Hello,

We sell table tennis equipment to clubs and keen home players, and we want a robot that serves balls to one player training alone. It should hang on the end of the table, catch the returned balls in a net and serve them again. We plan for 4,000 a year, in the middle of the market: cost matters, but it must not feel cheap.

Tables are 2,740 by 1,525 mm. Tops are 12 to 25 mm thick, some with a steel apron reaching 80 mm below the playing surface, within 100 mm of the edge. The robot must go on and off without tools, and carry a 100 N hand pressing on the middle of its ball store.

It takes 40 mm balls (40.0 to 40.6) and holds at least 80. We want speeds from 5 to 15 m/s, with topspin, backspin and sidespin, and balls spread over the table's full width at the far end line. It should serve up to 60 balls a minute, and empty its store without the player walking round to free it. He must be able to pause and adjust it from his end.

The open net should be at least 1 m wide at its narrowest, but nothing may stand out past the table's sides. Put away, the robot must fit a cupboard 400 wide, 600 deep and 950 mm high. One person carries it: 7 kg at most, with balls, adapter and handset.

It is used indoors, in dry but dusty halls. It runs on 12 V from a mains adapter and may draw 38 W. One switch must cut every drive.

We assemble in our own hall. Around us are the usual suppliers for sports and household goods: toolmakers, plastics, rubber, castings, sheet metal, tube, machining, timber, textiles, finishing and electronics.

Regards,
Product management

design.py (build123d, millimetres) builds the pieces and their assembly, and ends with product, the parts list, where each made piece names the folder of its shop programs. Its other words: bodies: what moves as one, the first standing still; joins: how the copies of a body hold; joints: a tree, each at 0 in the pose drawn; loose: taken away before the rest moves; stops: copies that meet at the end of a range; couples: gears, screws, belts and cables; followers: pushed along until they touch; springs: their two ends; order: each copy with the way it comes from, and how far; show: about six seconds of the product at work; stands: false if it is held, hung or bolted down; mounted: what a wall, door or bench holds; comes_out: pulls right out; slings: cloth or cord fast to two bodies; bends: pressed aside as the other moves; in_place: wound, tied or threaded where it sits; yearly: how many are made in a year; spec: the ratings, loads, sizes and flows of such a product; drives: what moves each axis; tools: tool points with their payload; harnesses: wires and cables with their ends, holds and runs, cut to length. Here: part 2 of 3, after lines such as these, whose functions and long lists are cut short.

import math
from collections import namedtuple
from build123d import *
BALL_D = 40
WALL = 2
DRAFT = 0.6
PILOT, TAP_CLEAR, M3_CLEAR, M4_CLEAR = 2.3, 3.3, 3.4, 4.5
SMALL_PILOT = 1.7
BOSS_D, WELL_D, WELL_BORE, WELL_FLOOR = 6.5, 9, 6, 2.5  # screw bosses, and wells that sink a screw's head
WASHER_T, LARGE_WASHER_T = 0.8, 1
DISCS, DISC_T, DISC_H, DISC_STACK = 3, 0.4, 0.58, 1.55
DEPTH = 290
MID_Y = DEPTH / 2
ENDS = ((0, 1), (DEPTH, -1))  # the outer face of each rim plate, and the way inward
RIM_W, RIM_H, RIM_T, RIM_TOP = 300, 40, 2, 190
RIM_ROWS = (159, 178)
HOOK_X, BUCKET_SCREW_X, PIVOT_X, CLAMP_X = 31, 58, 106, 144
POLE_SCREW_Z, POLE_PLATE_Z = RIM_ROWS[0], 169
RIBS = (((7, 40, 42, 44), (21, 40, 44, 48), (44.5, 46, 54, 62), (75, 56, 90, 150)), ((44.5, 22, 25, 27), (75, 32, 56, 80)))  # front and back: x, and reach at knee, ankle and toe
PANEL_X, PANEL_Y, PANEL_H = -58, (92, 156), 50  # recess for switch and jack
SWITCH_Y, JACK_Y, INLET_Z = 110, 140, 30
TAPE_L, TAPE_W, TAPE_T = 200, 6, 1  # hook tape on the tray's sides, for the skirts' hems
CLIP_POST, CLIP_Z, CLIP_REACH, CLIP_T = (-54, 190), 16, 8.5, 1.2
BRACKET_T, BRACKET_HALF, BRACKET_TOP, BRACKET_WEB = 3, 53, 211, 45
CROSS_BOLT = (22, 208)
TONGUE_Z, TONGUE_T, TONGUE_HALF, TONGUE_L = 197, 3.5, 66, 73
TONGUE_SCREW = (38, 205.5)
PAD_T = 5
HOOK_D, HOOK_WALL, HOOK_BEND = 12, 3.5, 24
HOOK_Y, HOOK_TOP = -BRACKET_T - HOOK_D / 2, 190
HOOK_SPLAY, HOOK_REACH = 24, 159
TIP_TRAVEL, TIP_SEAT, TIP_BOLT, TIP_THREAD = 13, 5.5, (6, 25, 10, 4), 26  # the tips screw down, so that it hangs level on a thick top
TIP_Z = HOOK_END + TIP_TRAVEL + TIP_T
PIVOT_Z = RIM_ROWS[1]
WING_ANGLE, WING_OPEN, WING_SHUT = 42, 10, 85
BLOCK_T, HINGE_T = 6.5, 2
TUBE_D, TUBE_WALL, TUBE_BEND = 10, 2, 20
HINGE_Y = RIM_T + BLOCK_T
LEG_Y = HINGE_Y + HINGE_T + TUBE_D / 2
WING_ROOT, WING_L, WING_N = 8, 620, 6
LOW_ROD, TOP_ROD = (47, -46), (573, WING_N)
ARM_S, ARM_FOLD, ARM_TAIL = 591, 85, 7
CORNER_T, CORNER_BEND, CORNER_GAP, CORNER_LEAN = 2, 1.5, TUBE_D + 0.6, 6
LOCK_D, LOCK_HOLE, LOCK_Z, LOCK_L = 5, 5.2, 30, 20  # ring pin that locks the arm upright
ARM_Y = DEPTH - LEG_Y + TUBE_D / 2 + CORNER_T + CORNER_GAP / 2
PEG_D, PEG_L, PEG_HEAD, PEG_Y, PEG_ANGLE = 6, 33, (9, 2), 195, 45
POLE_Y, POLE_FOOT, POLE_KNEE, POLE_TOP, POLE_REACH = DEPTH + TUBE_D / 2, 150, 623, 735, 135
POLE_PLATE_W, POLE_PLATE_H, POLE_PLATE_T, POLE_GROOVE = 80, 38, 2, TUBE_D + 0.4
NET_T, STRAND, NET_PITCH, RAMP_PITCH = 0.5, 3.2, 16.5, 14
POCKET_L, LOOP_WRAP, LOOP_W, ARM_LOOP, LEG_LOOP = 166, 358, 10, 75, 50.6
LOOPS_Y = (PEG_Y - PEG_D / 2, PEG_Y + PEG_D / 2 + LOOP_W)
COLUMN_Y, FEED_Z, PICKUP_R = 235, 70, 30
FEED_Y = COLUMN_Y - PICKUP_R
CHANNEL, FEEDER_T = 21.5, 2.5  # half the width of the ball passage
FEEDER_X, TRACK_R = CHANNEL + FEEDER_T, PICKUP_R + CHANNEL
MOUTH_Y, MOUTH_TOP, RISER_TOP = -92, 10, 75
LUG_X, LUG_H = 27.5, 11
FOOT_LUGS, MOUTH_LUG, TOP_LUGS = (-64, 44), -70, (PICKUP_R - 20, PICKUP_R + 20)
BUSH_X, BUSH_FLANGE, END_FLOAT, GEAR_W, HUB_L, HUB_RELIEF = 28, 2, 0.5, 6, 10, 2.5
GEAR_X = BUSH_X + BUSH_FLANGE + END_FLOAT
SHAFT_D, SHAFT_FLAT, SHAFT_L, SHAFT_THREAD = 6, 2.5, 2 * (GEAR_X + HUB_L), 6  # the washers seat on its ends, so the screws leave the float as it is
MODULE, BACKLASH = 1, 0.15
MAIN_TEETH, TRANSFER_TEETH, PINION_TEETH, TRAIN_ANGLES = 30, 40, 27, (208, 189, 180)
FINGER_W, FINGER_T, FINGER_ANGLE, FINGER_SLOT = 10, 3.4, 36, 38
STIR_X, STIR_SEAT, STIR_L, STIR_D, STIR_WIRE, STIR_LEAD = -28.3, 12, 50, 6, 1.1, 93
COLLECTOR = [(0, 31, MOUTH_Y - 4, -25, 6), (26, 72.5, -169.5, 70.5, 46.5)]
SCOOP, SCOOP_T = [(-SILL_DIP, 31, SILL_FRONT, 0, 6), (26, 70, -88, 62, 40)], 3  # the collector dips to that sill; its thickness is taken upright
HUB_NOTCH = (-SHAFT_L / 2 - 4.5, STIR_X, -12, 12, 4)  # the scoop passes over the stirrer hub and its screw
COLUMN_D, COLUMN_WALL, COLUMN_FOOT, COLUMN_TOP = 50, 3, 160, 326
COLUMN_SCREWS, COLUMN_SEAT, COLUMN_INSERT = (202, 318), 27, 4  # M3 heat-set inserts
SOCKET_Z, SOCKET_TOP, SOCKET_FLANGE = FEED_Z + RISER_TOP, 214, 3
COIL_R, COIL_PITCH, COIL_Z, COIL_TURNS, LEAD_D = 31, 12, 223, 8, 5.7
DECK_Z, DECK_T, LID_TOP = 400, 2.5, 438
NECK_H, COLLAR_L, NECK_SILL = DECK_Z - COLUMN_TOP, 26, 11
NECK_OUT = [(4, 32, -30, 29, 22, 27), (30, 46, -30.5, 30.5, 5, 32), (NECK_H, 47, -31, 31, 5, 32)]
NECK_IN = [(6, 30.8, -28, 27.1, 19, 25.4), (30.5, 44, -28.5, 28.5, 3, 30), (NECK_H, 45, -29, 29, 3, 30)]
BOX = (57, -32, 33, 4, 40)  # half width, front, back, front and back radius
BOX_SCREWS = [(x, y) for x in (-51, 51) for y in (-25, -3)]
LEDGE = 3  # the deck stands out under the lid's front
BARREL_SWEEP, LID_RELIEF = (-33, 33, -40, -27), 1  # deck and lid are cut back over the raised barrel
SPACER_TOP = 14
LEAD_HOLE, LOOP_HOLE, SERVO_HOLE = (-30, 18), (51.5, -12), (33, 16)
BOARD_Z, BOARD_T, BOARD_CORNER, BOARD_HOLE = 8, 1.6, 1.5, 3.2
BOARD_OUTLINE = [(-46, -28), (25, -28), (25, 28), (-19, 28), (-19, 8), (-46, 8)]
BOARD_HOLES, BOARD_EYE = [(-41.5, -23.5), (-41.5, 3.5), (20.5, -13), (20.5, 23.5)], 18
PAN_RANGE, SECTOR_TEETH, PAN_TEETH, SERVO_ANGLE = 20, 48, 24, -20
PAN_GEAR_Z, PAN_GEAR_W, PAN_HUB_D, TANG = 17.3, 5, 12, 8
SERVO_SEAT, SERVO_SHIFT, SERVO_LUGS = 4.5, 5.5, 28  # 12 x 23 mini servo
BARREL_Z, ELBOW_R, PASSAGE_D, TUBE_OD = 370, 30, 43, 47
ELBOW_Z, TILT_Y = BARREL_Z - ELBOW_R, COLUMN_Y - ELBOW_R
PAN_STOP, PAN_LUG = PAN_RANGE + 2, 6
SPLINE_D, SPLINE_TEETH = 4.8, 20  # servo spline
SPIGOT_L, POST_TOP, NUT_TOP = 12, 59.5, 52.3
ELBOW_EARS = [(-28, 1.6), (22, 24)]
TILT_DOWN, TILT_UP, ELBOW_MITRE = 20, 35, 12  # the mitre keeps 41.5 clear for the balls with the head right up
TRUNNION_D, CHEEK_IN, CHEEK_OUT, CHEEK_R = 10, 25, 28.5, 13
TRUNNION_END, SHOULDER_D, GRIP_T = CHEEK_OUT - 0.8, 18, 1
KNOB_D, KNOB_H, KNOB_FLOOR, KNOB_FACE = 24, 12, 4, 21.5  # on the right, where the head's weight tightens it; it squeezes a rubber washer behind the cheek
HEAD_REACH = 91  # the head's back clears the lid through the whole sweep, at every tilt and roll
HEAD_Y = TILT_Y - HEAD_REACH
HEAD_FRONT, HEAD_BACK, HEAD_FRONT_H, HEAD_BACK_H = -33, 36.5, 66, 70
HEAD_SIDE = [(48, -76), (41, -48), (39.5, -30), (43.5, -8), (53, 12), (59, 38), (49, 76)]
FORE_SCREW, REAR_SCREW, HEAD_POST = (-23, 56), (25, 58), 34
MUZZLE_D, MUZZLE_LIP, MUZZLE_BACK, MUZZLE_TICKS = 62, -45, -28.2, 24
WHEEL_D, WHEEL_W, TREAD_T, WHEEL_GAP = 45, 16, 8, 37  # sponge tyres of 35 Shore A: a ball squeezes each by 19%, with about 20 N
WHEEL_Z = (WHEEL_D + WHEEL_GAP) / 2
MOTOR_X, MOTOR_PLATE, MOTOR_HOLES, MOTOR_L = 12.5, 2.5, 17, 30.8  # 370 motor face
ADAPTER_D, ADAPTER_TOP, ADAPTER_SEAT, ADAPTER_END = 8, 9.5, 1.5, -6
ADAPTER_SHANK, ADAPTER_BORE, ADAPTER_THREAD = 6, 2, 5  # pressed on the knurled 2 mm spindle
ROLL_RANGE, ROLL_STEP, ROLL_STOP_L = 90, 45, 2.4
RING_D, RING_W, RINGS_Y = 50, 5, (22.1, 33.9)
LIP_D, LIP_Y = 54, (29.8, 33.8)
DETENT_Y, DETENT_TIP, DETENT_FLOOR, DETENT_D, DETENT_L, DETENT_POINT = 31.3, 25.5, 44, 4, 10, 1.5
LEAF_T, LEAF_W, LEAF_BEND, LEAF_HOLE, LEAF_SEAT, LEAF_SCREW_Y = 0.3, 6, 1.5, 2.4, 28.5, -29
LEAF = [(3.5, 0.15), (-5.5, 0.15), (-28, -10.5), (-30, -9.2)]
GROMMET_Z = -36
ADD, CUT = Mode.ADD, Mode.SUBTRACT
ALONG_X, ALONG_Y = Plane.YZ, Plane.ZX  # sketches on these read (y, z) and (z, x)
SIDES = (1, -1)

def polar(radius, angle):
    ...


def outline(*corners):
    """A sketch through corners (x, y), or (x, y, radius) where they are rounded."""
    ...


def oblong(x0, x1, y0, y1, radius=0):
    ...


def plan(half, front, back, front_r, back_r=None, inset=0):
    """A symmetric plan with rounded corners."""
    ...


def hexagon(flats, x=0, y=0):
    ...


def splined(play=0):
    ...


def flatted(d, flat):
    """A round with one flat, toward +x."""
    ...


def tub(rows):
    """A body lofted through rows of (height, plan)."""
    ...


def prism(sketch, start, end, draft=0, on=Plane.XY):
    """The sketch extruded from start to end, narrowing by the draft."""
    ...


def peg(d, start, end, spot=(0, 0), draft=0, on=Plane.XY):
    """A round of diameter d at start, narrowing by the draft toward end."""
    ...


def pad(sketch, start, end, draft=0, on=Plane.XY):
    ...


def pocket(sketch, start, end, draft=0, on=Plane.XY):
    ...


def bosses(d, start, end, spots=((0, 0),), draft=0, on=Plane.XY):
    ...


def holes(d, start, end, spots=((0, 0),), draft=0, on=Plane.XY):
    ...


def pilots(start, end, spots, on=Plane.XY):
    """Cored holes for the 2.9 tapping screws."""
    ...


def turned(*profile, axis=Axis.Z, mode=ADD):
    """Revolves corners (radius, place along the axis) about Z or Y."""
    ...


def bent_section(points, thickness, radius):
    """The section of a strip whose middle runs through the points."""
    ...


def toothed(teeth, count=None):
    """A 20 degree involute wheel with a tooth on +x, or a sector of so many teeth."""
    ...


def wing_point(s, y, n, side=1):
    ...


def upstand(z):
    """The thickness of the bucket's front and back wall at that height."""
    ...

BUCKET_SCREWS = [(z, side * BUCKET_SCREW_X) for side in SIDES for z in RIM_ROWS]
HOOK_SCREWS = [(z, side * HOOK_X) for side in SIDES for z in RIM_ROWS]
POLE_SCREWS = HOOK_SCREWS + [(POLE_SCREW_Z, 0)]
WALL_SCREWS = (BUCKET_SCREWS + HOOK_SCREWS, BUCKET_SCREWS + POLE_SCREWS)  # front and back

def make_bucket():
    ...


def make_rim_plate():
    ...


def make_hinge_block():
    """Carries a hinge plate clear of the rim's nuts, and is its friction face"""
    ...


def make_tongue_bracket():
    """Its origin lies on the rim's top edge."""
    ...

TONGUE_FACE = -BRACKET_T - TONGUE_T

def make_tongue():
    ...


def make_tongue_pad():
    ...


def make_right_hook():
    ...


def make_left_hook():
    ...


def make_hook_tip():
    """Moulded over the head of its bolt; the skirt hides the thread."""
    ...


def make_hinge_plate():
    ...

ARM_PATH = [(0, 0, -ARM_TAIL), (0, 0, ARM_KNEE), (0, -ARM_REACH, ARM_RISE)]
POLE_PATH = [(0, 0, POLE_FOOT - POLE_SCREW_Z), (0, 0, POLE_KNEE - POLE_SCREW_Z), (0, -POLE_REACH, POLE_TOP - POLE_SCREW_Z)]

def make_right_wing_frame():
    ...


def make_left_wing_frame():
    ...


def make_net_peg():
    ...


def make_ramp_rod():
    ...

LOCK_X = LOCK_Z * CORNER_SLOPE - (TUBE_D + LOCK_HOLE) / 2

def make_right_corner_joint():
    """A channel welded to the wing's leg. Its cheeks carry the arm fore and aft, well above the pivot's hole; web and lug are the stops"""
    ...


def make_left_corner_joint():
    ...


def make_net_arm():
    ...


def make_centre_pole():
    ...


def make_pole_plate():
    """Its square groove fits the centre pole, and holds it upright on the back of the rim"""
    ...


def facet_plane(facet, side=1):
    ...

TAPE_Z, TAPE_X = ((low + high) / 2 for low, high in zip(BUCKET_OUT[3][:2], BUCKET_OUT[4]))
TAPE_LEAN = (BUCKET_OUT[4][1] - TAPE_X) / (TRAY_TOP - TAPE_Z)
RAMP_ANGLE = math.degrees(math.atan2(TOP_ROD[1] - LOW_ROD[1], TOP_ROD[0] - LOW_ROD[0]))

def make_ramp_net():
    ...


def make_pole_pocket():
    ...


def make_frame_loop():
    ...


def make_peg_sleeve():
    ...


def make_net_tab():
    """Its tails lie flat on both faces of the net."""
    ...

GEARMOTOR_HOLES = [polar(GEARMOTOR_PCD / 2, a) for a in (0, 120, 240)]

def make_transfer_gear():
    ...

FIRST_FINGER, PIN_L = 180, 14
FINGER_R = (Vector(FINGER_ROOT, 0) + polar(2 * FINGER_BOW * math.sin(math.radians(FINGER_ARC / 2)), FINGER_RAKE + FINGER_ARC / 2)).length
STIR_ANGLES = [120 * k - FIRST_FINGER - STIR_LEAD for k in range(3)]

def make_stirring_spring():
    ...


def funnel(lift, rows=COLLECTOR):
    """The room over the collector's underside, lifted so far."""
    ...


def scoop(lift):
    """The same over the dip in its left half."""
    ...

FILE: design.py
def make_collector_plate():
    with BuildPart() as part:
        add([funnel(0), scoop(WALL - SCOOP_T)])
        add([funnel(WALL), scoop(WALL)], mode=CUT)
        gap, swept, reach, high = LUG_X + BOSS_D / 2 + 0.75, STIR_X - STIR_D / 2 - 1.5, STIR_SEAT + STIR_L + 2, COLLECTOR[1][0] + WALL
        pocket(outline((-22, MOUTH_Y, 2), (22, MOUTH_Y, 2), (22, 4), (gap, 4), (gap, 80), (swept, 80), (swept, -reach, 2), (-22, -reach, 2)), -high, high)
        pocket(oblong(*HUB_NOTCH), -high, high)
        for (face, way), ribs in zip(ENDS, RIBS):
            for x, _, ankle, toe in ribs:
                y, outer = face + way * ((2 * ankle + toe) / 3 + 2) - FEED_Y, x + (9 if x == ribs[-1][0] else 3)
                for side in SIDES:
                    pocket(oblong(side * (x - 3), side * outer, y, y - way * 80, 1), -1, high)
        holes(M3_CLEAR, -1, 5, [(side * LUG_X, MOUTH_LUG) for side in SIDES])
    return part.part


# Column, neck and top box

SOCKET_H = SOCKET_TOP - SOCKET_Z
CHANNEL_TOP = 8


def column_screw_seats(z):
    for side in SIDES:
        holes(7, side * COLUMN_SEAT, side * 30, [(0, z)], on=ALONG_X)
        holes(TAP_CLEAR, side * 24, side * COLUMN_SEAT, [(0, z)], on=ALONG_X)


def make_column_socket():
    seat = COLUMN_FOOT - SOCKET_Z
    with BuildPart() as part:
        pad(oblong(-32, 32, -29, 29, 4), 0, SOCKET_FLANGE, 1)
        bosses(56.4, SOCKET_FLANGE, SOCKET_H, draft=0.55)
        for side in SIDES:  # the lead's channel
            pad(oblong(side * (LEAD_D / 2 + 0.2), side * (LEAD_D / 2 + 3.2), 26, 35), 0, CHANNEL_TOP, 0.55)
        holes(COLUMN_D - 0.3, SOCKET_FLANGE, SOCKET_H, draft=-0.55)
        for angle in range(30, 360, 60):  # guide the balls and carry the column
            pad(Rot(0, 0, angle) * oblong(CHANNEL + 0.3, 26, -1, 1), SOCKET_FLANGE, seat, DRAFT)
        holes(PASSAGE_D + 3, 0, SOCKET_FLANGE, draft=25)
        holes(3.6, 0, SOCKET_FLANGE, [(side * LUG_X, y - PICKUP_R) for side in SIDES for y in TOP_LUGS])
        holes(44, -30, -10, [(SOCKET_H + 9, 0)], on=ALONG_Y)
        column_screw_seats(COLUMN_SCREWS[0] - SOCKET_Z)
    return part.part


def make_column():
    with BuildPart() as part:
        with BuildSketch():
            Circle(COLUMN_D / 2)
            Circle(COLUMN_D / 2 - COLUMN_WALL, mode=CUT)
        extrude(amount=COLUMN_TOP - COLUMN_FOOT)
        holes(COLUMN_INSERT, -COLUMN_D, COLUMN_D, [(0, z - COLUMN_FOOT) for z in COLUMN_SCREWS], on=ALONG_X)
    return part.part


NECK_LEDGE = ELBOW_Z - SPIGOT_L - COLUMN_TOP
NECK_MOUTH = [(-30, NECK_SILL), (30, NECK_SILL), (42, 33), (44.3, NECK_H + 1), (-44.3, NECK_H + 1), (-42, 33)]
KNOB_WINDOW = [(-40, 23), (3, 25, 8), (3, 66, 8), (-40, 68)]  # finger room round the tilt knob
PLUG_WAY = (10, 15)  # passes the coiled lead's plug


def lead_window():
    deep, wide = (size / 2 for size in PLUG_WAY)
    window = prism(Pos(*LEAD_HOLE) * Rot(0, 0, -30) * oblong(-deep, deep, -wide, wide, 1.5), 0, 32, -3.2)
    return window & prism(plan(*NECK_IN[1][1:]), 32, 0, DRAFT)


def loop_notch():
    """The head's lead is laid in from the side, with its plug on"""
    x, y = LOOP_HOLE
    return oblong(x - 2.5, x + 10, y - 2.5, y + 2.5, 2.4)


def make_neck():
    with BuildPart() as part:
        add(tub(NECK_OUT))
        pad(plan(*BOX), NECK_H - WALL, NECK_H)
        add(tub(NECK_IN), mode=CUT)
        pocket(outline(*NECK_MOUTH), 12, 40, on=Plane.XZ)
        pocket(outline(*KNOB_WINDOW), 35, 60, on=ALONG_X)
        turned((0, -COLLAR_L), (27.3, -COLLAR_L), (27.8, 5), (26, 5), (25.9, NECK_SILL), (0, NECK_SILL))
        bearing = TUBE_OD / 2 + 0.15
        turned((0, -COLLAR_L), (COLUMN_D / 2 + 0.4, -COLLAR_L), (COLUMN_D / 2 + 0.05, 0), (22, 0), (22, NECK_LEDGE), (bearing, NECK_LEDGE),
               (bearing + 0.13, NECK_SILL - 0.6), (bearing + 0.6, NECK_SILL), (0, NECK_SILL), mode=CUT)
        column_screw_seats(COLUMN_SCREWS[1] - COLUMN_TOP)
        add(lead_window(), mode=CUT)
        flank = [tuple(Vector(PAN_LUG, -y).rotate(Axis.Z, PAN_STOP))[:2] for y in (15, 27)]
        pocket(outline(*flank, (0, -27.6), *((-x, y) for x, y in flank[::-1])), NECK_SILL, NECK_IN[0][0], DRAFT)  # pan stops
        holes(M3_CLEAR, NECK_H - WALL, NECK_H, BOX_SCREWS)
        pocket(loop_notch(), NECK_H - WALL, NECK_H)
    return part.part


SERVO = polar(MODULE * (SECTOR_TEETH + PAN_TEETH) / 2, SERVO_ANGLE)
SERVO_SCREWS = [(SERVO[0], SERVO[1] + SERVO_SHIFT + side * SERVO_LUGS / 2) for side in SIDES]
LEAD_POST, LOOP_POST = (LEAD_HOLE[0] + 5.4, LEAD_HOLE[1]), (LOOP_HOLE[0], LOOP_HOLE[1] - 4.4)


def make_deck():
    """The floor of the top box: upper pan bearing, and seats for servo and board"""
    x, y = SERVO[0], SERVO[1] + SERVO_SHIFT
    with BuildPart() as part:
        extrude(plan(BOX[0], BOX[1] - LEDGE, *BOX[2:]), DECK_T)
        pad(plan(*BOX, inset=WALL + 0.2), DECK_T, DECK_T + 1.5)
        pocket(plan(*BOX, inset=WALL + 1.4), DECK_T, DECK_T + 1.5)
        pocket(oblong(-60, 60, -28.5, 24), DECK_T, DECK_T + 1.5)
        for side in SIDES:
            pocket(oblong(side * 44, side * 60, -35, 0), DECK_T, DECK_T + 1.5)
        bosses(PAN_HUB_D + 4, DECK_T, 6, draft=1)
        bosses(BOSS_D, DECK_T, SPACER_TOP, BOX_SCREWS, DRAFT)
        bosses(6, DECK_T, BOARD_Z, BOARD_HOLES, 1)
        bosses(4.4, DECK_T, SERVO_SEAT, SERVO_SCREWS, 1)
        bosses(3.4, DECK_T, 12, [LEAD_POST, LOOP_POST], DRAFT)
        holes(PAN_HUB_D + 0.2, 0, 6, draft=-DRAFT)
        holes(PAN_HUB_D + 1.25, 6, 5.4, draft=45)
        holes(3.6, 0, SPACER_TOP, BOX_SCREWS, DRAFT)
        pilots(BOARD_Z, 0, BOARD_HOLES)
        holes(SMALL_PILOT, 0, SERVO_SEAT, SERVO_SCREWS)
        pocket(oblong(x - 6.3, x + 6.3, y - 11.6, y + 11.6), 0, SERVO_SEAT)
        pocket(Pos(*LEAD_HOLE) * oblong(3.3 - PLUG_WAY[0], 3.3, 4.5 - PLUG_WAY[1], 4.5, 1.5), 0, DECK_T)
        pocket(loop_notch(), 0, DECK_T)
        pocket(oblong(*BARREL_SWEEP, 1.5), 0, DECK_T + 1.5, -DRAFT)
        holes(12, 0, DECK_T, [SERVO_HOLE])
    return part.part


LID_Z = DECK_Z + DECK_T
LID_H = LID_TOP - LID_Z
VISOR = (15, 10, 18)  # half width, bottom, top
SOUND_HOLES = [(13, x) for x in (-7, 0, 7)]


def make_lid():
    half, low, high = VISOR
    with BuildPart() as part:
        extrude(plan(*BOX), LID_H, taper=1)
        fillet(part.edges().group_by(Axis.Z)[-1], 2.5)
        pad(outline((-half, low), (-half, high, 3), (half, high, 3), (half, low), (half - WALL, low), (half - WALL, high - WALL, 1), (WALL - half, high - WALL, 1), (WALL - half, low)),
            -BOX[1] - 1, -BOX[1] + 5, 1, Plane.XZ)
        pocket(plan(*BOX, inset=WALL), 0, LID_H - WALL, 1)
        pocket(plan(*BOX, inset=9), LID_H - 0.4, LID_H)
        pocket(oblong(*BARREL_SWEEP), 0, LID_RELIEF, 5)
        bosses(6, LID_H - WALL, SPACER_TOP - DECK_T, BOX_SCREWS, DRAFT)
        for x, y in BOX_SCREWS:
            pad(oblong(x, math.copysign(BOX[0] - 1.2, x), y - 2, y + 2), LID_H - WALL, SPACER_TOP - DECK_T + 0.5, DRAFT)
        pilots(SPACER_TOP - DECK_T, LID_H - WALL - 1, BOX_SCREWS)
        holes(3, BOX[1], BOX[1] + 4, SOUND_HOLES, on=ALONG_Y)
    return part.part


def make_control_board():
    with BuildPart() as part:
        extrude(outline(*((x, y, BOARD_CORNER) for x, y in BOARD_OUTLINE)), BOARD_T)
        holes(BOARD_HOLE, 0, BOARD_T, BOARD_HOLES)
        holes(BOARD_EYE, 0, BOARD_T)
    return part.part


SECTOR_FOOT = ELBOW_Z + POST_TOP - DECK_Z
SECTOR_SEAT = 1


def make_pan_sector():
    """Its hub is the upper pan journal; the square tang turns the elbow"""
    top = PAN_GEAR_Z + PAN_GEAR_W - 0.5
    with BuildPart() as part:
        pad(Rot(0, 0, SERVO_ANGLE) * toothed(SECTOR_TEETH, 9), top - 3.8, top)
        turned((0, SECTOR_FOOT), (PAN_HUB_D / 2 - 0.4, SECTOR_FOOT), (PAN_HUB_D / 2, 0), (PAN_HUB_D / 2, 6), (PAN_HUB_D / 2 + 0.2, top), (0, top))
        pad(oblong(-TANG / 2, TANG / 2, -TANG / 2, TANG / 2, 0.5), SECTOR_FOOT, SECTOR_FOOT - 4.8, DRAFT)
        holes(7, top, SECTOR_SEAT, draft=1)
        holes(M3_CLEAR, -6, SECTOR_SEAT)
    return part.part


def make_pan_pinion():
    with BuildPart() as part:
        extrude(toothed(PAN_TEETH), PAN_GEAR_W)
        holes(17.5, 0, 2.5, draft=2)
        bosses(9, 2.5, 0, draft=2)
        pocket(splined(0.03), 0, 3.2)
        holes(2.8, 0, PAN_GEAR_W)
    return part.part


def elbow_half(side):
    """Half the bend that turns the balls forward, with a cheek for the barrel and half the post for the sector."""
    bend, pivot = Axis((0, -ELBOW_R, 0), (1, 0, 0)), [(-ELBOW_R, ELBOW_R)]
    revolve(Face(Wire.make_circle(TUBE_OD / 2)), bend, 90)
    bosses(TUBE_OD, 0, -SPIGOT_L)
    pocket(oblong(-60, 60, -20, 70), 0, -side * 30, on=ALONG_X)
    pad(outline((-7, 44), (7, 34), (7, POST_TOP), (-7, POST_TOP)), 0, side * 6.5, on=ALONG_X)
    pad(oblong(-26.3, -21, -7.5, -2), 0, side * PAN_LUG, 1, ALONG_X)  # meets the pan stops
    add(peg(2 * CHEEK_R, side * CHEEK_IN, side * 12, pivot[0], -1, ALONG_X) & prism(oblong(-ELBOW_R, 0, 0, 60), -30, 30, on=ALONG_X))
    pocket(Pos(*pivot[0]) * outline((0, 0), polar(40, 90 - ELBOW_MITRE), (-5, 40)), 0, side * CHEEK_IN, on=ALONG_X)
    bosses(2 * CHEEK_R, side * CHEEK_IN, side * CHEEK_OUT, pivot, 1, ALONG_X)
    for spot, toward in zip(ELBOW_EARS, (45, 205)):
        pad(Pos(*spot) * Rot(0, 0, toward) * outline((-4, -4, 3.9), (7, -4), (7, 4), (-4, 4, 3.9)), 0, side * WELL_FLOOR, on=ALONG_X)
    revolve(Face(Wire.make_circle(PASSAGE_D / 2)), bend, 90, mode=CUT)
    holes(PASSAGE_D, 0, -SPIGOT_L)
    holes(19.4, side * CHEEK_IN, 0, pivot, -1, ALONG_X)
    holes(TRUNNION_D + 0.25, 0, side * CHEEK_OUT, pivot, on=ALONG_X)
    pocket(oblong(-TANG / 2 - 0.03, TANG / 2 + 0.03, POST_TOP - 5, POST_TOP), 0, side * (TANG / 2 + 0.03), on=ALONG_X)
    pocket(oblong(-2.85, 2.85, NUT_TOP - 2.6, NUT_TOP), 0, side * 3.4, on=ALONG_X)
    pocket(outline((-2.8, 48), (5, 41.5), (5, 48)), 0, side * 4.5, on=ALONG_X)
    holes(M3_CLEAR, 47.5, POST_TOP)


def make_right_elbow_half():
    with BuildPart() as part:
        elbow_half(1)
        bosses(6, WELL_FLOOR, 8, ELBOW_EARS, 1, ALONG_X)
        holes(PILOT, 0, 8, ELBOW_EARS, on=ALONG_X)
    return part.part


def make_left_elbow_half():
    with BuildPart() as part:
        elbow_half(-1)
        holes(TAP_CLEAR - 0.2, 0, -WELL_FLOOR, ELBOW_EARS, on=ALONG_X)
        for angle in range(-30, 30, 10):  # tilt scale
            pocket(Pos(-ELBOW_R, ELBOW_R) * Rot(0, 0, angle) * oblong(-0.3, 0.3, 8.5 if angle else 6.5, 12), 0.3 - CHEEK_OUT, -CHEEK_OUT, on=ALONG_X)
    return part.part


def make_tilt_knob():
    with BuildPart() as part:
        with BuildSketch(Plane.XY.offset(2)):
            Circle(KNOB_D / 2)
            with PolarLocations(KNOB_D / 2 + 2, 8, 22.5):
                Circle(3, mode=CUT)
        extrude(amount=KNOB_H - 2, taper=1)
        bosses(KNOB_FACE, 2, 0, draft=2)
        holes(17.5, KNOB_H, KNOB_FLOOR, draft=1)
        bosses(12, KNOB_FLOOR, KNOB_FLOOR + 3, draft=1)
        pocket(hexagon(6.94), KNOB_FLOOR, KNOB_FLOOR + 3)
        holes(4.2, 0, KNOB_FLOOR)
    return part.part


# Barrel and head

BARREL_NOSE = RINGS_Y[0] + 0.5 - HEAD_REACH
BARREL_LIP = [y - HEAD_REACH for y in LIP_Y]
BARREL_BORE, BORE_DRAFT = 41.7, 0.65
GRIP_X = CHEEK_IN - 0.85 * GRIP_T
LEAF_WINDOW = (LEAF_SCREW_Y + LEAF[-1][0] - 1, LEAF_SCREW_Y - 5, -LEAF_W / 2 - 0.5, LEAF_W / 2 + 0.5)


def make_barrel():
    """The rear discharge tube: it tilts in the elbow, and the head rolls on it"""
    r, (front, back) = TUBE_OD / 2 - 0.1, BARREL_LIP
    with BuildPart() as part:
        turned((0, BARREL_NOSE), (r - 0.6, BARREL_NOSE), (r - 0.08, BARREL_NOSE + 0.5), (r, front - ROLL_STOP_L), (r + 1.3, front - ROLL_STOP_L), (r + 1.3, front),
               (LIP_D / 2 - 0.05, front), (LIP_D / 2, back), (r, back), (r, 0), (0, 0), axis=Axis.Y)
        pocket(outline((0, 0), polar(60, 90 + TILT_UP - ELBOW_MITRE), (10, 60), (10, -60), polar(60, -90 - TILT_DOWN)), -30, 30, on=ALONG_X)
        for side in SIDES:
            bosses(SHOULDER_D, side * (GRIP_X if side > 0 else CHEEK_IN - 0.2), side * 15, draft=-1, on=ALONG_X)
            bosses(TRUNNION_D, side * 20, side * TRUNNION_END, on=ALONG_X)
        pad(oblong(LEAF_SCREW_Y - 4, LEAF_SCREW_Y + 4, -3.5, 3.5, 1), -20, -LEAF_SEAT, 1, ALONG_X)
        pad(oblong(0.3 - LIP_D / 2, -22, -2.5, 2.5), -front, ROLL_STOP_L - front, on=Plane.XZ)  # roll stop
        holes(BARREL_BORE, BARREL_NOSE, 10, draft=-BORE_DRAFT, on=ALONG_Y)
        notch = outline((DETENT_TIP - 0.5, 0), (DETENT_TIP + 2, -2.5), (DETENT_TIP + 2, 2.5))
        for roll in range(-ROLL_RANGE, ROLL_RANGE + 1, ROLL_STEP):
            pocket(Rot(0, 0, 90 + roll) * notch, back, front, -DRAFT, ALONG_Y)
        pocket(oblong(*LEAF_WINDOW), -15, -30, on=ALONG_X)
        holes(SMALL_PILOT, -15, -LEAF_SEAT, [(LEAF_SCREW_Y, 0)], on=ALONG_X)
        holes(5, 15, CHEEK_OUT, on=ALONG_X)  # M4 heat-set insert
        pocket(oblong(-0.3, 0.3, 1, 5), 0.3 - TRUNNION_END, -CHEEK_OUT, on=ALONG_X)  # tilt pointer
        holes(5, -CHEEK_OUT, -23.2, draft=1, on=ALONG_X)
    return part.part


MOTOR_PLATE_OUTLINE = [(-18, 18), (18, 18), (18, 29), (29, 54), (29, 62, 3), (-27, 62, 4), (-27, 52), (-18, 29)]
CARRIER_ENDS = (MUZZLE_BACK + 0.1, LIP_Y[0] - 0.1)
CARRIER_BORE = [(20.9, CARRIER_ENDS[0]), (21.4, RINGS_Y[0] - 0.1), (RING_D / 2, RINGS_Y[0] - 0.1), (RING_D / 2 + 0.08, CARRIER_ENDS[1])]


def wheel_window(side):
    """Open to the side that the wheel slides off to."""
    return oblong(-side * 15, side * (WHEEL_W / 2 + 1.2), -16.5, 16.5, 1)


def make_wheel_carrier():
    """The front discharge tube, with a window and a motor plate for each wheel"""
    (front, back), face = CARRIER_ENDS, MOTOR_X - MOTOR_PLATE
    with BuildPart() as part:
        turned((0, front), (23, front), (23, 19), (LIP_D / 2, 20.5), (LIP_D / 2, back), (0, back), axis=Axis.Y)
        for side in SIDES:
            rear, fore = ([(y, side * z)] for y, z in (REAR_SCREW, FORE_SCREW))
            pad(outline(*((y, side * z, *r) for y, z, *r in MOTOR_PLATE_OUTLINE)), side * face, side * MOTOR_X, on=ALONG_X)
            pad(outline(*((side * x, side * z) for x, z in ((-1, 18), (-1, 23.1), (face, 23.4), (face, 18)))), -19, 19, on=Plane.XZ)
            bosses(BOSS_D, side * face, 0, rear, DRAFT, ALONG_X)
            bosses(BOSS_D + 0.4, side * MOTOR_X, side * HEAD_POST, fore, DRAFT, ALONG_X)
            pilots(0, side * MOTOR_X, rear, ALONG_X)
            for mouth in (face, HEAD_POST):
                pilots(side * mouth, side * (face + HEAD_POST) / 2, fore, ALONG_X)
            holes(6.55, side * face, side * MOTOR_X, [(0, side * WHEEL_Z)], on=ALONG_X)
            holes(M3_CLEAR, side * face, side * MOTOR_X, [(way * MOTOR_HOLES / 2, side * WHEEL_Z) for way in SIDES], on=ALONG_X)
            pocket(wheel_window(side), side * 25, side * 15, 1)
        turned((0, front), *CARRIER_BORE, (0, back), axis=Axis.Y, mode=CUT)
        pocket(oblong(back - ROLL_STOP_L - 0.1, back, -30, 30), -30, 2.55, on=ALONG_X)  # the roll stop's track
        pocket(oblong(back - 1, back, -2.5, 2.5), 20, 30, on=ALONG_X)  # clears the detent pin
        pocket(oblong(front, front + 3, -2.15, 2.15), -30, 30, on=ALONG_X)
    return part.part


def head_section(inset=0):
    """The head seen from the side, at its seam."""
    front, back, low, high = HEAD_FRONT + inset, HEAD_BACK - inset, HEAD_FRONT_H - inset, HEAD_BACK_H - inset
    return outline((front, -low, 5.5 - inset), (back, -high, 12 - inset), (back, high, 12 - inset), (front, low, 5.5 - inset))


def head_body(inset=0):
    """The right half of the head: it swells over the upper motor and draws in below."""
    with BuildPart() as part:
        pad(head_section(inset), 0, 62, 1, ALONG_X)
        with BuildSketch(Plane.XZ):
            with BuildLine():
                flank = Spline([(x - 1.05 * inset, z) for x, z in HEAD_SIDE])
                Polyline(flank @ 1, (80, 76), (80, -76), flank @ 0)
            make_face()
        extrude(amount=50, both=True, mode=CUT)
        fillet(part.faces().sort_by(Axis.X)[-1].edges(), 3.5 - inset)
    return part.part


SHELL_WELLS = [(FORE_SCREW, HEAD_POST), ((REAR_SCREW[0], -REAR_SCREW[1]), 0)]
COLLAR_END = RINGS_Y[1] + RING_W + 0.1 + WALL


def make_head_shell():
    with BuildPart() as part:
        add(head_body())
        band = [(HEAD_FRONT - 0.6, HEAD_FRONT_H + 1.2, 5.5), (HEAD_BACK - 0.6, HEAD_BACK_H + 1.2, 12)]
        pad(outline(*band, *((y, -z, r) for y, z, r in band[::-1])), 0, 10, 1, ALONG_X)
        add(peg(RING_D + 5, HEAD_BACK - 1.5, COLLAR_END, on=ALONG_Y) & prism(oblong(0, 50, -40, 40), 0, 40, on=ALONG_X))
        inner = [peg(WELL_D, x, 62, spot, -DRAFT, ALONG_X) for spot, x in SHELL_WELLS]
        inner.append(prism(oblong(HEAD_FRONT, FORE_SCREW[0], FORE_SCREW[1] - 1.1, FORE_SCREW[1] + 1.1), 62, HEAD_POST + 1, DRAFT, ALONG_X))
        inner.append(prism(outline((DETENT_Y - 3.9, -3.9, 3.5), (HEAD_BACK, -3.9), (HEAD_BACK, 3.9), (DETENT_Y - 3.9, 3.9, 3.5)), 50, LIP_D / 2 + 0.8, DRAFT, ALONG_X))
        add(head_body(WALL) - inner, mode=CUT)
        for spot, x in SHELL_WELLS:
            holes(WELL_BORE, x + WELL_FLOOR, 62, [spot], -DRAFT, ALONG_X)
            holes(TAP_CLEAR, x, x + WELL_FLOOR, [spot], on=ALONG_X)
        holes(4.2, DETENT_FLOOR, LIP_D / 2, [(DETENT_Y, 0)], -0.5, ALONG_X)
        holes(MUZZLE_D + 0.3, HEAD_FRONT - 1, HEAD_FRONT + 4, on=ALONG_Y)
        holes(RING_D, HEAD_BACK - 3, COLLAR_END - WALL, on=ALONG_Y)
        holes(TUBE_OD + 0.8, HEAD_BACK, COLLAR_END, on=ALONG_Y)
        holes(6, HEAD_BACK - 3, HEAD_BACK + 1, [(side * GROMMET_Z, 0) for side in SIDES], on=ALONG_Y)  # lead and vent
    return part.part


def make_muzzle_ring():
    """Its origin lies on its back face, and z points forward."""
    r, lip, face = MUZZLE_D / 2, MUZZLE_BACK - MUZZLE_LIP, MUZZLE_BACK - HEAD_FRONT
    with BuildPart() as part:
        turned((21.5, 0), (23.5, 0), (26.2, lip - 6), (27.4, lip - 6), (r - WALL, face), (r - WALL + 0.2, 0), (r + 2, 0), (r + 2, WALL), (r, WALL),
               (r - 0.1, face), (r - 3, lip, 1), (25, lip, 1))
        for side in SIDES:
            pad(oblong(side * 21.6, side * 23.3, -2, 2), 0, -2.8)  # keys
        tick = prism(outline((r - 1, face + 2.5), (r + 1, face + 2.5), (r + 1, lip), (r - 3.4, lip)), -1, 1, on=Plane.XZ) & prism(oblong(r - 5, r + 2, -0.6, 0.6), lip, face, 1)
        with PolarLocations(0, MUZZLE_TICKS):  # spin scale
            add(tick, mode=CUT)
    return part.part


RIM_R = WHEEL_D / 2 - TREAD_T
HUB_END = ADAPTER_END - 0.2


def make_wheel_hub():
    half = WHEEL_W / 2
    with BuildPart() as part:
        turned((2.97, HUB_END), (5.3, HUB_END), (5.5, -1), (RIM_R - 2.2, -1), (RIM_R - 2, -half), (RIM_R - 0.3, -half), (RIM_R, 0), (RIM_R - 0.3, half),
               (RIM_R - 2, half), (RIM_R - 2.2, ADAPTER_SEAT), (3.4, ADAPTER_SEAT), (2.97, ADAPTER_SEAT - 0.5))
    return part.part


def make_wheel_tread():
    half, r = WHEEL_W / 2, WHEEL_D / 2
    with BuildPart() as part:
        turned((RIM_R - 0.3, -half), (r - 0.2, -half, 2), (r, 0), (r - 0.2, half, 2), (RIM_R - 0.3, half), (RIM_R, 0))
    return part.part


def make_wheel_adapter():
    with BuildPart() as part:
        r = ADAPTER_SHANK / 2
        turned((0, ADAPTER_END), (r - 0.4, ADAPTER_END), (r, ADAPTER_END + 0.4), (r, ADAPTER_SEAT), (ADAPTER_D / 2, ADAPTER_SEAT), (ADAPTER_D / 2, ADAPTER_TOP), (0, ADAPTER_TOP))
        holes(ADAPTER_BORE, ADAPTER_END, ADAPTER_TOP)
        holes(2.5, ADAPTER_END, ADAPTER_END + ADAPTER_THREAD + 1.5)
        holes(3, ADAPTER_END, ADAPTER_END + ADAPTER_THREAD)
    return part.part


def make_detent_pin():
    with BuildPart() as part:
        turned((0, 0), (DETENT_D / 2 - DETENT_POINT, 0), (DETENT_D / 2, DETENT_POINT), (DETENT_D / 2, DETENT_L), (0, DETENT_L))
    return part.part


DETENT_SPRING = DETENT_FLOOR - DETENT_TIP - DETENT_L
DETENT_COIL, DETENT_WIRE = 3.8, 0.5


def make_detent_spring():
    with BuildPart() as part:
        bosses(DETENT_COIL, 0, DETENT_SPRING)
        holes(DETENT_COIL - 2 * DETENT_WIRE, 0, DETENT_SPRING)
    return part.part


def make_discharge_spring():
    """Stands 3 into the bore, unloaded: it holds the next ball back until the queue bends it aside. By then the ball behind has crossed the tilt joint"""
    with BuildPart() as part:
        extrude(bent_section(LEAF, LEAF_T, LEAF_BEND), LEAF_W / 2, both=True)
        holes(LEAF_HOLE, -1, 1, on=ALONG_Y)
    return part.part


# Bought parts

def make_screw(d, length, head, high, point):
    """A cross-recessed pan head screw."""
    with BuildPart() as part:
        turned((0, -length), (max(d / 2 - point, 0.1 * d), -length), (d / 2, point - length), (d / 2, 0), (head / 2, 0), (head / 2, high, 0.6 * high), (0, high))
        for angle in (0, 90):
            pocket(Rot(0, 0, angle) * oblong(-0.25 * head, 0.25 * head, -0.06 * head, 0.06 * head), high / 2, high)
    return part.part


def make_pan_screw(d, length):
    return make_screw(d, length, *{2.5: (5, 2.1), 3: (5.6, 2.4), 4: (8, 3.1)}[d], 0.12 * d)


def make_tapping_screw(d, length):
    return make_screw(d, length, 1.9 * d, 0.83 * d, 0.8 * d)


def make_nut(d, flats, high, collar=0):
    with BuildPart() as part:
        extrude(hexagon(flats), high)
        if collar:
            bosses(flats - 0.4, high, high + collar, draft=15)
        holes(d, 0, high + collar)
    return part.part


def make_bolt(d, length, flats, high):
    with BuildPart() as part:
        extrude(hexagon(flats), high)
        bosses(d, 0, -length)
    return part.part


def make_dished_ring(bore, outside, thickness, high):
    with BuildPart() as part:
        turned((outside / 2, 0), (outside / 2, thickness), (bore / 2, high), (bore / 2, high - thickness))
    return part.part


def make_spring_pin():
    with BuildPart() as part:
        bosses(2.04, -PIN_L / 2, PIN_L / 2)
        holes(1.24, -PIN_L / 2, PIN_L / 2)
        pocket(oblong(0, 2, -0.05, 0.05), -PIN_L / 2, PIN_L / 2)
    return part.part


def make_lock_pin():
    with BuildPart() as part:
        turned((0, -LOCK_L), (LOCK_D / 2 - 0.6, -LOCK_L), (LOCK_D / 2, 1 - LOCK_L), (LOCK_D / 2, 0), (4, 0), (4, 5, 1), (0, 5))
        with Locations(Pos(0, 0, 10.5) * Rot(0, 90, 0)):
            Torus(8, 0.8)
    return part.part


def make_skirt_tape():
    with BuildPart() as part:
        pad(oblong(-TAPE_L / 2, TAPE_L / 2, -TAPE_W / 2, TAPE_W / 2), 0, TAPE_T)
    return part.part


def make_ring(bore, outside, start, end):
    with BuildPart() as part:
        bosses(outside, start, end)
        if bore:
            holes(bore, start, end)
    return part.part


def make_feed_bush():
    with BuildPart() as part:
        turned((3.02, -6), (4.7, -6), (5.03, -5.5), (5.03, 0), (7, 0), (7, BUSH_FLANGE), (3.02, BUSH_FLANGE))
    return part.part


def make_roll_ring():
    with BuildPart() as part:
        bosses(RING_D, 0, RING_W)
        holes(TUBE_OD, 0, RING_W)
        pocket(oblong(0, RING_D, -0.5, 0.5), 0, RING_W)
    return part.part


def make_grommet():
    with BuildPart() as part:
        turned((1.6, -2.6), (4.5, -2.6, 1), (4.5, -1.1), (3, -1.1), (3, 1), (4.5, 1), (4.5, 2.6, 1), (1.6, 2.6))
    return part.part


def make_lead_clip():
    eye = [(LEAD_D / 2 + CLIP_T, CLIP_REACH)]
    with BuildPart() as part:
        pad(outline((-4, -4.5, 4), (CLIP_REACH - 1, -4.5), (CLIP_REACH - 1, 4.5), (-4, 4.5, 4)), 0, 2 * CLIP_T)
        bosses(LEAD_D + 2 * CLIP_T, -4.5, 4.5, eye, on=ALONG_Y)
        holes(LEAD_D, -4.5, 4.5, eye, on=ALONG_Y)
        holes(TAP_CLEAR, 0, 2 * CLIP_T)
    return part.part


def make_tube_plug():
    with BuildPart() as part:
        turned((0, -8), (2.5, -8), (TUBE_D / 2 - TUBE_WALL + 0.03, -7), (TUBE_D / 2 - TUBE_WALL + 0.03, 0), (TUBE_D / 2 + NET_T, 0), (TUBE_D / 2 + NET_T, 3, 2.5), (0, 3))
    return part.part

def make_launch_motor():
    """The 370 can lies toward +z from its face."""
    with BuildPart() as part:
        turned((1.03, -1.7), (3.2, -1.7), (3.2, 0), (12.2, 0, 0.8), (12.2, MOTOR_L, 0.5), (3.2, MOTOR_L), (3.2, MOTOR_L + 1.8), (0, MOTOR_L + 1.8), (0, MOTOR_L), (1.03, MOTOR_L),
               (1.03, 26), (8.3, 26), (8.3, 4), (1.03, 4))
        holes(3, 0, 3.2, [(side * MOTOR_HOLES / 2, 0) for side in SIDES])
        for side in SIDES:
            pad(oblong(-1, 1, side * 9 - 0.2, side * 9 + 0.2), MOTOR_L, MOTOR_L + 3.5)
    return part.part


def make_launch_rotor():
    with BuildPart() as part:
        bosses(2, -3, MOTOR_L - 0.1)
        bosses(2.02, -3, -10.5)
        bosses(16, 4.1, 25.9)
    return part.part


def make_feed_gearmotor():
    with BuildPart() as part:
        turned((3.03, 6), (6, 6), (6, 0), (18.5, 0), (18.5, -26.5), (16.5, -26.5), (16.5, -49.5, 1), (4, -49.5), (4, -52), (0, -52), (0, -8), (5, -8), (5, -4), (3.03, -4))
        holes(3, 0, -5, GEARMOTOR_HOLES)
        for side in SIDES:
            pad(oblong(side * 11 - 0.25, side * 11 + 0.25, -1.4, 1.4), -49.5, -54)
    return part.part


def make_gearmotor_shaft():
    with BuildPart() as part:
        bosses(9.8, -7.9, -4.1)
        bosses(SHAFT_D, -4.1, GEAR_X - FEEDER_X)
        pad(flatted(SHAFT_D, SHAFT_FLAT), GEAR_X - FEEDER_X, 21)
    return part.part


def make_pan_servo():
    """Its origin lies on the output's axis, under the lugs."""
    with BuildPart() as part:
        pad(oblong(-6.1, 6.1, SERVO_SHIFT - 11.4, SERVO_SHIFT + 11.4, 1), -16, 6.5)
        pad(oblong(-6, 6, SERVO_SHIFT - 16.2, SERVO_SHIFT + 16.2, 1), 0, 2)
        bosses(11.6, 6.5, 12.5)
        bosses(5.5, 6.5, 11, [(0, 7)])
        holes(4.9, 7, 12.5)
        holes(2.4, 0, 2, [(0, SERVO_SHIFT + side * SERVO_LUGS / 2) for side in SIDES])
    return part.part


def make_servo_output():
    with BuildPart() as part:
        bosses(SPLINE_D, 7, 12.6)
        pad(splined(), 12.6, 16)
        holes(2.5, 11.5, 16)
    return part.part


def make_power_jack():
    with BuildPart() as part:
        turned((0, -13), (3.25, -13), (3.25, -8), (4, -8), (4, 0), (5, 0), (5, 2), (2.85, 2), (2.85, -7), (1, -7), (1, 1), (0, 1))
    return part.part


def make_power_switch():
    with BuildPart() as part:
        pad(oblong(-9.5, 9.5, -6.35, 6.35), 0, -11)
        pad(oblong(-10.5, 10.5, -7.5, 7.5), 0, 2)
        pad(outline((-8.3, 2), (8.3, 2), (8.3, 5.1), (-8.3, 3)), -5, 5, on=Plane.XZ)
        for side in SIDES:
            pad(oblong(side * 3.1, side * 3.9, -2.4, 2.4), -11, -17.1)
            pad(outline((side * 9.5, -2.2), (side * 10.1, -2.2), (side * 9.5, -7)), -2, 2, on=Plane.XZ)
    return part.part


def make_ball():
    with BuildPart() as part:
        Sphere(BALL_D / 2)
    return part.part


# The balls in the bucket, from the lowest up; one under an overhang has the way it rolled there from
PILE = [
    (-0.1, 151.5, 74), (27, 147, 103.1), (16.4, 102.5, 105.6), (32, 188, 106.3, (0, -5, 20)), (-24.6, 95.1, 108.2), (-4, 171, 111.4), (-48, 127, 116.3),
    (-51.5, 180, 117.7), (51, 119, 118.6), (45, 78, 119), (0, 64, 120.4), (58, 163, 123.6), (46, 247, 123, (10, -5, 5)), (-52, 67.4, 123.6), (61, 210, 125.3),
    (-80.1, 226.9, 129.6), (87, 131, 131.3), (-90.8, 72.2, 132.5), (-89, 112.2, 131.1), (-104, 194, 133.6), (105.1, 166.7, 133.8), (-97.3, 31, 135.5, (0, 10, 45)),
    (97.3, 31, 135.5, (0, 10, 0)), (-109, 147, 134.4), (120, 109, 136.5), (-130.4, 75, 137.9), (-137, 35, 141, (0, 10, 45)), (-133, 115, 138.4), (-28, 154, 138.8),
    (-131, 259, 138.7, (0, -10, 5)), (137, 33, 141.4, (0, 10, 5)), (137, 73, 140.4), (-137, 174, 144.2), (-137, 215, 142), (137, 189, 143.3), (14, 152, 141.7),
    (138, 145, 140.7), (135.7, 259.1, 141, (0, -10, 5)), (-70, 145, 144.5), (29.7, 52, 145.4), (-54.1, 100.2, 146.5), (-17, 116, 144.8), (23, 113, 146.8),
    (88, 69, 146.8), (-6, 186, 148.5, (0, -5, 20)), (107.1, 228.7, 147.6), (-52, 206, 149), (-24.4, 51.2, 149.6), (60, 98, 151.5), (85.5, 195.5, 153.5),
    (144.9, 224.7, 160.1), (0, 82, 157.3), (-65.1, 54.9, 159.4), (-80, 180, 162.4), (-110, 235, 163.7), (31, 180, 164.7), (-107, 98, 164), (88, 150, 166.5),
    (-133, 143, 169.2), (-71.9, 248.4, 162.4), (-110, 57, 167.5), (96, 103, 168.2), (-41, 174, 171), (-43, 134, 171.9), (128, 127, 175), (55, 51, 176.4),
    (-93, 145, 177.3), (132, 171, 178.7), (-5, 158, 178), (-131, 202, 179.4), (-38.9, 88.9, 181.9), (-81, 215, 182.7), (-74, 110, 183.2), (65.9, 178.9, 184.3),
    (93.1, 217.7, 186.1), (65, 123, 185), (26, 134, 186), (92, 61, 187.9), (-41, 210, 188.5, (-5, -5, 20)), (-81.7, 71.6, 191.8), (47, 87, 191.9), (7, 93, 195.2),
]


# Places

X, Y, Z = (1, 0, 0), (0, 1, 0), (0, 0, 1)
LEFT, FRONT, DOWN = (-1, 0, 0), (0, -1, 0), (0, 0, -1)


def at(point, up=Z, across=None):
    return Location(Plane(point, across or (Y if abs(up[0]) == 1 else X), up))


def feeder(x, y=0, z=0):
    return x, FEED_Y + y, FEED_Z + z


def column(x, y, z):
    return x, COLUMN_Y + y, z


def deck(x, y, z):
    return column(x, y, DECK_Z + z)


def head(x, y=0, z=0):
    return x, HEAD_Y + y, BARREL_Z + z


def on_feeder(x, spot=(0, 0), turn=0):
    return at(feeder(x, *spot), X) * Rot(0, 0, turn)


def wing_way(angle, side):
    x, z = polar(1, WING_ANGLE + angle)
    return side * x, 0, z


def on_wing(side, s, y, n, angle=0):
    return at(wing_point(s, y, n, side), wing_way(angle + 90, side), wing_way(angle, side))


def on_arm(side):
    return Location(wing_point(ARM_S, ARM_Y, WING_N, side), (0, -side * WING_ANGLE, 0))


def on_corner(side):
    return on_arm(side) * Rot(0, -side * CORNER_LEAN, 0)


def tube_end(path):
    return at(path[-1], tuple(Vector(path[-1]) - Vector(path[-2])))


def hung(panel, side=1):
    return Location(facet_plane(panel.facets[0], side))


def meshed(turn, teeth, next_teeth, toward):
    """How the next gear of a train is turned, so that its gaps take the teeth."""
    return toward + 180 + 180 / next_teeth + (toward - turn) * teeth / next_teeth


SHAFT_TURN = FINGER_ANGLE - FIRST_FINGER
FIRST_TURN = meshed(SHAFT_TURN, MAIN_TEETH, TRANSFER_TEETH, TRAIN_ANGLES[0])
SECOND_TURN = meshed(FIRST_TURN, TRANSFER_TEETH, TRANSFER_TEETH, TRAIN_ANGLES[1])
PINION_TURN = meshed(SECOND_TURN, TRANSFER_TEETH, PINION_TEETH, TRAIN_ANGLES[2])
PAN_TURN = meshed(SERVO_ANGLE, SECTOR_TEETH, PAN_TEETH, SERVO_ANGLE)
STIR_WAYS = [(0, *polar(1, SHAFT_TURN - angle)) for angle in STIR_ANGLES]
CORNERS = [(side, face, way) for side in SIDES for face, way in ENDS]
ROD_SEATS = ((LOW_ROD, HINGE_Y), (TOP_ROD, HINGE_Y + HINGE_T))
SHAFT_END = GEAR_X + HUB_L
TIPS = [(side * (HOOK_X + HOOK_SPLAY), HOOK_Y - HOOK_REACH, TIP_Z) for side in SIDES]
HINGE_STACK = HINGE_Y + HINGE_T + WASHER_T + LARGE_WASHER_T
CORNER_FACE = CORNER_GAP / 2 + CORNER_T
LOCK_PINS = [on_corner(side) * at((side * LOCK_X, CORNER_FACE, LOCK_Z), Y) for side in SIDES]
QUEUE_LEAN = 1.4
QUEUE_Z = FEED_Z + math.sqrt((FINGER_R + (FINGER_T + BALL_D) / 2) ** 2 - PICKUP_R ** 2)  # the two balls in the elbow are left out
QUEUE = [column(QUEUE_LEAN * (-1) ** k, 0, QUEUE_Z + k * math.sqrt(BALL_D ** 2 - 4 * QUEUE_LEAN ** 2)) for k in range(6)]
SERVED = head(0, 24, (BALL_D - BARREL_BORE) / 2)

if __name__ == "__main__":
    rim_plate, hinge_block, hinge_plate, hook_tip, ramp_rod, net_peg = make_rim_plate(), make_hinge_block(), make_hinge_plate(), make_hook_tip(), make_ramp_rod(), make_net_peg()
    net_arm, net_tab, ramp_net, transfer_gear, stirring_spring = make_net_arm(), make_net_tab(), make_ramp_net(), make_transfer_gear(), make_stirring_spring()
    head_shell, wheel_hub, wheel_tread, wheel_adapter = make_head_shell(), make_wheel_hub(), make_wheel_tread(), make_wheel_adapter()
    launch_motor, launch_rotor, feed_bush, roll_ring, tube_plug, ball = make_launch_motor(), make_launch_rotor(), make_feed_bush(), make_roll_ring(), make_tube_plug(), make_ball()
    m4 = {length: make_pan_screw(4, length) for length in (8, 12, 16, 20, 25, 30, 35)}
    tapping = {length: make_tapping_screw(2.9, length) for length in (9.5, 13, 25)}
    m3, long_m3, small_screw = make_pan_screw(3, 5), make_pan_screw(3, 6), make_tapping_screw(2.2, 6.5)
    nut, locknut = make_nut(4, 7, 3.2), make_nut(4, 7, 3.2, 1.8)
    washer, wide_washer, tip_pad = make_ring(4.3, 9, 0, WASHER_T), make_ring(3.2, 9, 0, WASHER_T), make_ring(0, 15, 0, -2)
    large_washer, disc_spring = make_ring(4.3, 12, 0, LARGE_WASHER_T), make_dished_ring(4.2, 12, DISC_T, DISC_H)
    tip_bolt, skirt_tape, column_insert = make_bolt(*TIP_BOLT), make_skirt_tape(), make_ring(3, COLUMN_INSERT, 0, -COLUMN_WALL)
    pair = lambda panel, piece: [hung(panel, side) * piece for side in SIDES]
    pole_pocket, pole_ends = make_pole_pocket(), [*(on_arm(side) * tube_end(ARM_PATH) for side in SIDES), at((0, POLE_Y, POLE_SCREW_Z)) * tube_end(POLE_PATH)]
    peg_sleeve, frame_loop, lock_pin = make_peg_sleeve(), make_frame_loop(), make_lock_pin()
    hinge_bolts = [(side * x, face, way) for side, face, way in CORNERS for x in (PIVOT_X, CLAMP_X)]
    assembly = Compound(children=[
        Location() * make_bucket(),  # Bucket-1
        at((PANEL_X, SWITCH_Y, INLET_Z), LEFT) * make_power_switch(),  # Power switch-1
        at((PANEL_X, JACK_Y, INLET_Z), LEFT) * make_power_jack(),  # Power jack-1
        at((PANEL_X + WALL + 0.05, JACK_Y, INLET_Z), X) * make_nut(8, 13, 4),  # Jack nut-1
        at((*CLIP_POST, CLIP_Z)) * make_lead_clip(),  # Lead clip-1
        at((*CLIP_POST, CLIP_Z + 2 * CLIP_T)) * tapping[9.5],  # Clip screw-1
        *[at((0, face, RIM_TOP - RIM_H / 2), (0, way, 0), (-way, 0, 0)) * rim_plate for face, way in ENDS],  # Rim plate
        *[at((x, face, z), (0, -way, 0)) * m4[12] for face, way in ENDS for z, x in BUCKET_SCREWS],  # Rim screw
        *[at((x, face + way * (RIM_T + upstand(z - 3)), z), (0, way, 0)) * large_washer for (face, way), spots in zip(ENDS, WALL_SCREWS) for z, x in spots],  # Rim washer
        *[at((x, face + way * (RIM_T + upstand(z - 3) + LARGE_WASHER_T), z), (0, way, 0)) * locknut for face, way in ENDS for z, x in BUCKET_SCREWS],  # Rim nut
        *[at((side * TAPE_X, MID_Y, TAPE_Z), (side, 0, -TAPE_LEAN), Y) * skirt_tape for side in SIDES],  # Skirt tape
        at((0, 0, RIM_TOP)) * make_tongue_bracket(),  # Tongue bracket-1
        at((HOOK_X, HOOK_Y, HOOK_TOP)) * make_right_hook(),  # Right hook-1
        at((-HOOK_X, HOOK_Y, HOOK_TOP)) * make_left_hook(),  # Left hook-1
        *[at((x, HOOK_Y - HOOK_D / 2, z), FRONT) * m4[30] for z, x in HOOK_SCREWS],  # Hook screw
        *[at((x, RIM_T + upstand(z - 3) + LARGE_WASHER_T, z), Y) * locknut for z, x in HOOK_SCREWS],  # Hook nut
        *[at(tip) * Pos(0, 0, -TIP_SEAT) * tip_bolt for tip in TIPS],  # Tip bolt
        *[at(tip) * hook_tip for tip in TIPS],  # Hook tip
        *[at(tip, DOWN) * tip_pad for tip in TIPS],  # Tip pad
        at((0, 0, TONGUE_Z)) * make_tongue(),  # Tongue-1
        at((0, 0, TONGUE_Z - PAD_T)) * make_tongue_pad(),  # Tongue pad-1
        *[at((side * TONGUE_SCREW[0], TONGUE_FACE, TONGUE_SCREW[1]), FRONT) * m4[12] for side in SIDES],  # Tongue screw
        *[at((side * TONGUE_SCREW[0], 0, TONGUE_SCREW[1]), Y) * locknut for side in SIDES],  # Tongue nut
        at((-60, *CROSS_BOLT), LEFT) * make_ring(0, 4, 0, -120),  # Cross bolt-1
        *[at((side * BRACKET_HALF, *CROSS_BOLT), (side, 0, 0)) * locknut for side in SIDES],  # Cross bolt nut
        *[at((side * (PIVOT_X + CLAMP_X) / 2, face + way * RIM_T, PIVOT_Z), (0, way, 0), (-way, 0, 0)) * hinge_block for side, face, way in CORNERS],  # Hinge block
        *[at((x, face, RIM_ROWS[0]), (0, -way, 0)) * m4[8] for x, face, way in hinge_bolts],  # Block screw, nylon patch
        *[at((x, face + way * (RIM_T + 2.5), RIM_ROWS[0]), (0, way, 0)) * nut for x, face, way in hinge_bolts],  # Block nut
        *[at((x, face, PIVOT_Z), (0, -way, 0)) * m4[20] for x, face, way in hinge_bolts],  # Hinge screw
        *[at((x, face + way * (HINGE_Y + HINGE_T), PIVOT_Z), (0, way, 0)) * washer for x, face, way in hinge_bolts],  # Friction washer
        *[at((x, face + way * HINGE_STACK, PIVOT_Z), (0, -way, 0)) * large_washer for x, face, way in hinge_bolts],  # Hinge washer
        *[at((x, face + way * (HINGE_STACK + (k + k % 2) * DISC_H), PIVOT_Z), (0, way * (-1) ** k, 0)) * disc_spring for k in range(DISCS) for x, face, way in hinge_bolts],  # Hinge disc spring
        *[at((x, face + way * (HINGE_STACK + DISC_STACK), PIVOT_Z), (0, way, 0)) * locknut for x, face, way in hinge_bolts],  # Hinge nut
        *[on_wing(side, 0, face + way * (HINGE_Y + HINGE_T / 2), 0) * Rot(90, 0, 0) * hinge_plate for side, face, way in CORNERS],  # Hinge plate
        on_wing(1, 0, MID_Y, WING_N) * make_right_wing_frame(),  # Right wing frame-1
        on_wing(-1, 0, MID_Y, WING_N) * Rot(0, 0, 180) * make_left_wing_frame(),  # Left wing frame-1
        *[on_wing(side, WING_L, PEG_Y, WING_N, PEG_ANGLE - 90) * Pos(0, 0, TUBE_D / 2) * net_peg for side in SIDES],  # Net peg
        *[on_wing(side, WING_L, PEG_Y, WING_N, PEG_ANGLE - 90) * Pos(0, 0, TUBE_D / 2 + PEG_L) * peg_sleeve for side in SIDES],  # Peg sleeve
        *[at(wing_point(WING_L, y, WING_N, side), Y, LEFT) * frame_loop for side in SIDES for y in LOOPS_Y],  # Frame loop
        *[on_wing(side, LEG_LOOP, DEPTH - LEG_Y, WING_N, 90) * frame_loop for side in SIDES],  # Leg loop
        *[at(wing_point(s, DEPTH - y, n, side), Y) * ramp_rod for side in SIDES for (s, n), y in ROD_SEATS],  # Ramp rod
        *[at(wing_point(s, y, n, side), FRONT) * locknut for side in SIDES for (s, n), y in ROD_SEATS],  # Rod nut
        *[on_wing(side, LOW_ROD[0], MID_Y, LOW_ROD[1], RAMP_ANGLE) * ramp_net for side in SIDES],  # Ramp net
        on_corner(1) * make_right_corner_joint(),  # Right corner joint-1
        on_corner(-1) * make_left_corner_joint(),  # Left corner joint-1
        *[on_arm(side) * net_arm for side in SIDES],  # Net arm
        *[on_arm(side) * Pos(0, 0, ARM_LOOP) * frame_loop for side in SIDES],  # Arm loop
        *[on_arm(side) * at((0, -CORNER_FACE - TUBE_D, 0), FRONT) * m4[35] for side in SIDES],  # Arm screw
        *[on_arm(side) * at((0, CORNER_FACE, 0), Y) * locknut for side in SIDES],  # Arm nut
        *[place * lock_pin for place in LOCK_PINS],  # Lock pin
        *[end * tube_plug for end in pole_ends],  # Tube plug
        *[end * pole_pocket for end in pole_ends],  # Pole pocket
        at((0, POLE_Y, POLE_SCREW_Z)) * make_centre_pole(),  # Centre pole-1
        at((0, DEPTH, POLE_PLATE_Z)) * make_pole_plate(),  # Pole plate-1
        *[at((x, DEPTH + POLE_PLATE_T, z), Y) * m4[16] for z, x in POLE_SCREWS if x],  # Pole plate screw
        at((0, DEPTH + TUBE_D + POLE_PLATE_T, POLE_SCREW_Z), Y) * m4[25],  # Pole screw-1
        *[at((x, DEPTH - RIM_T - upstand(z - 3) - LARGE_WASHER_T, z), FRONT) * locknut for z, x in POLE_SCREWS],  # Pole nut
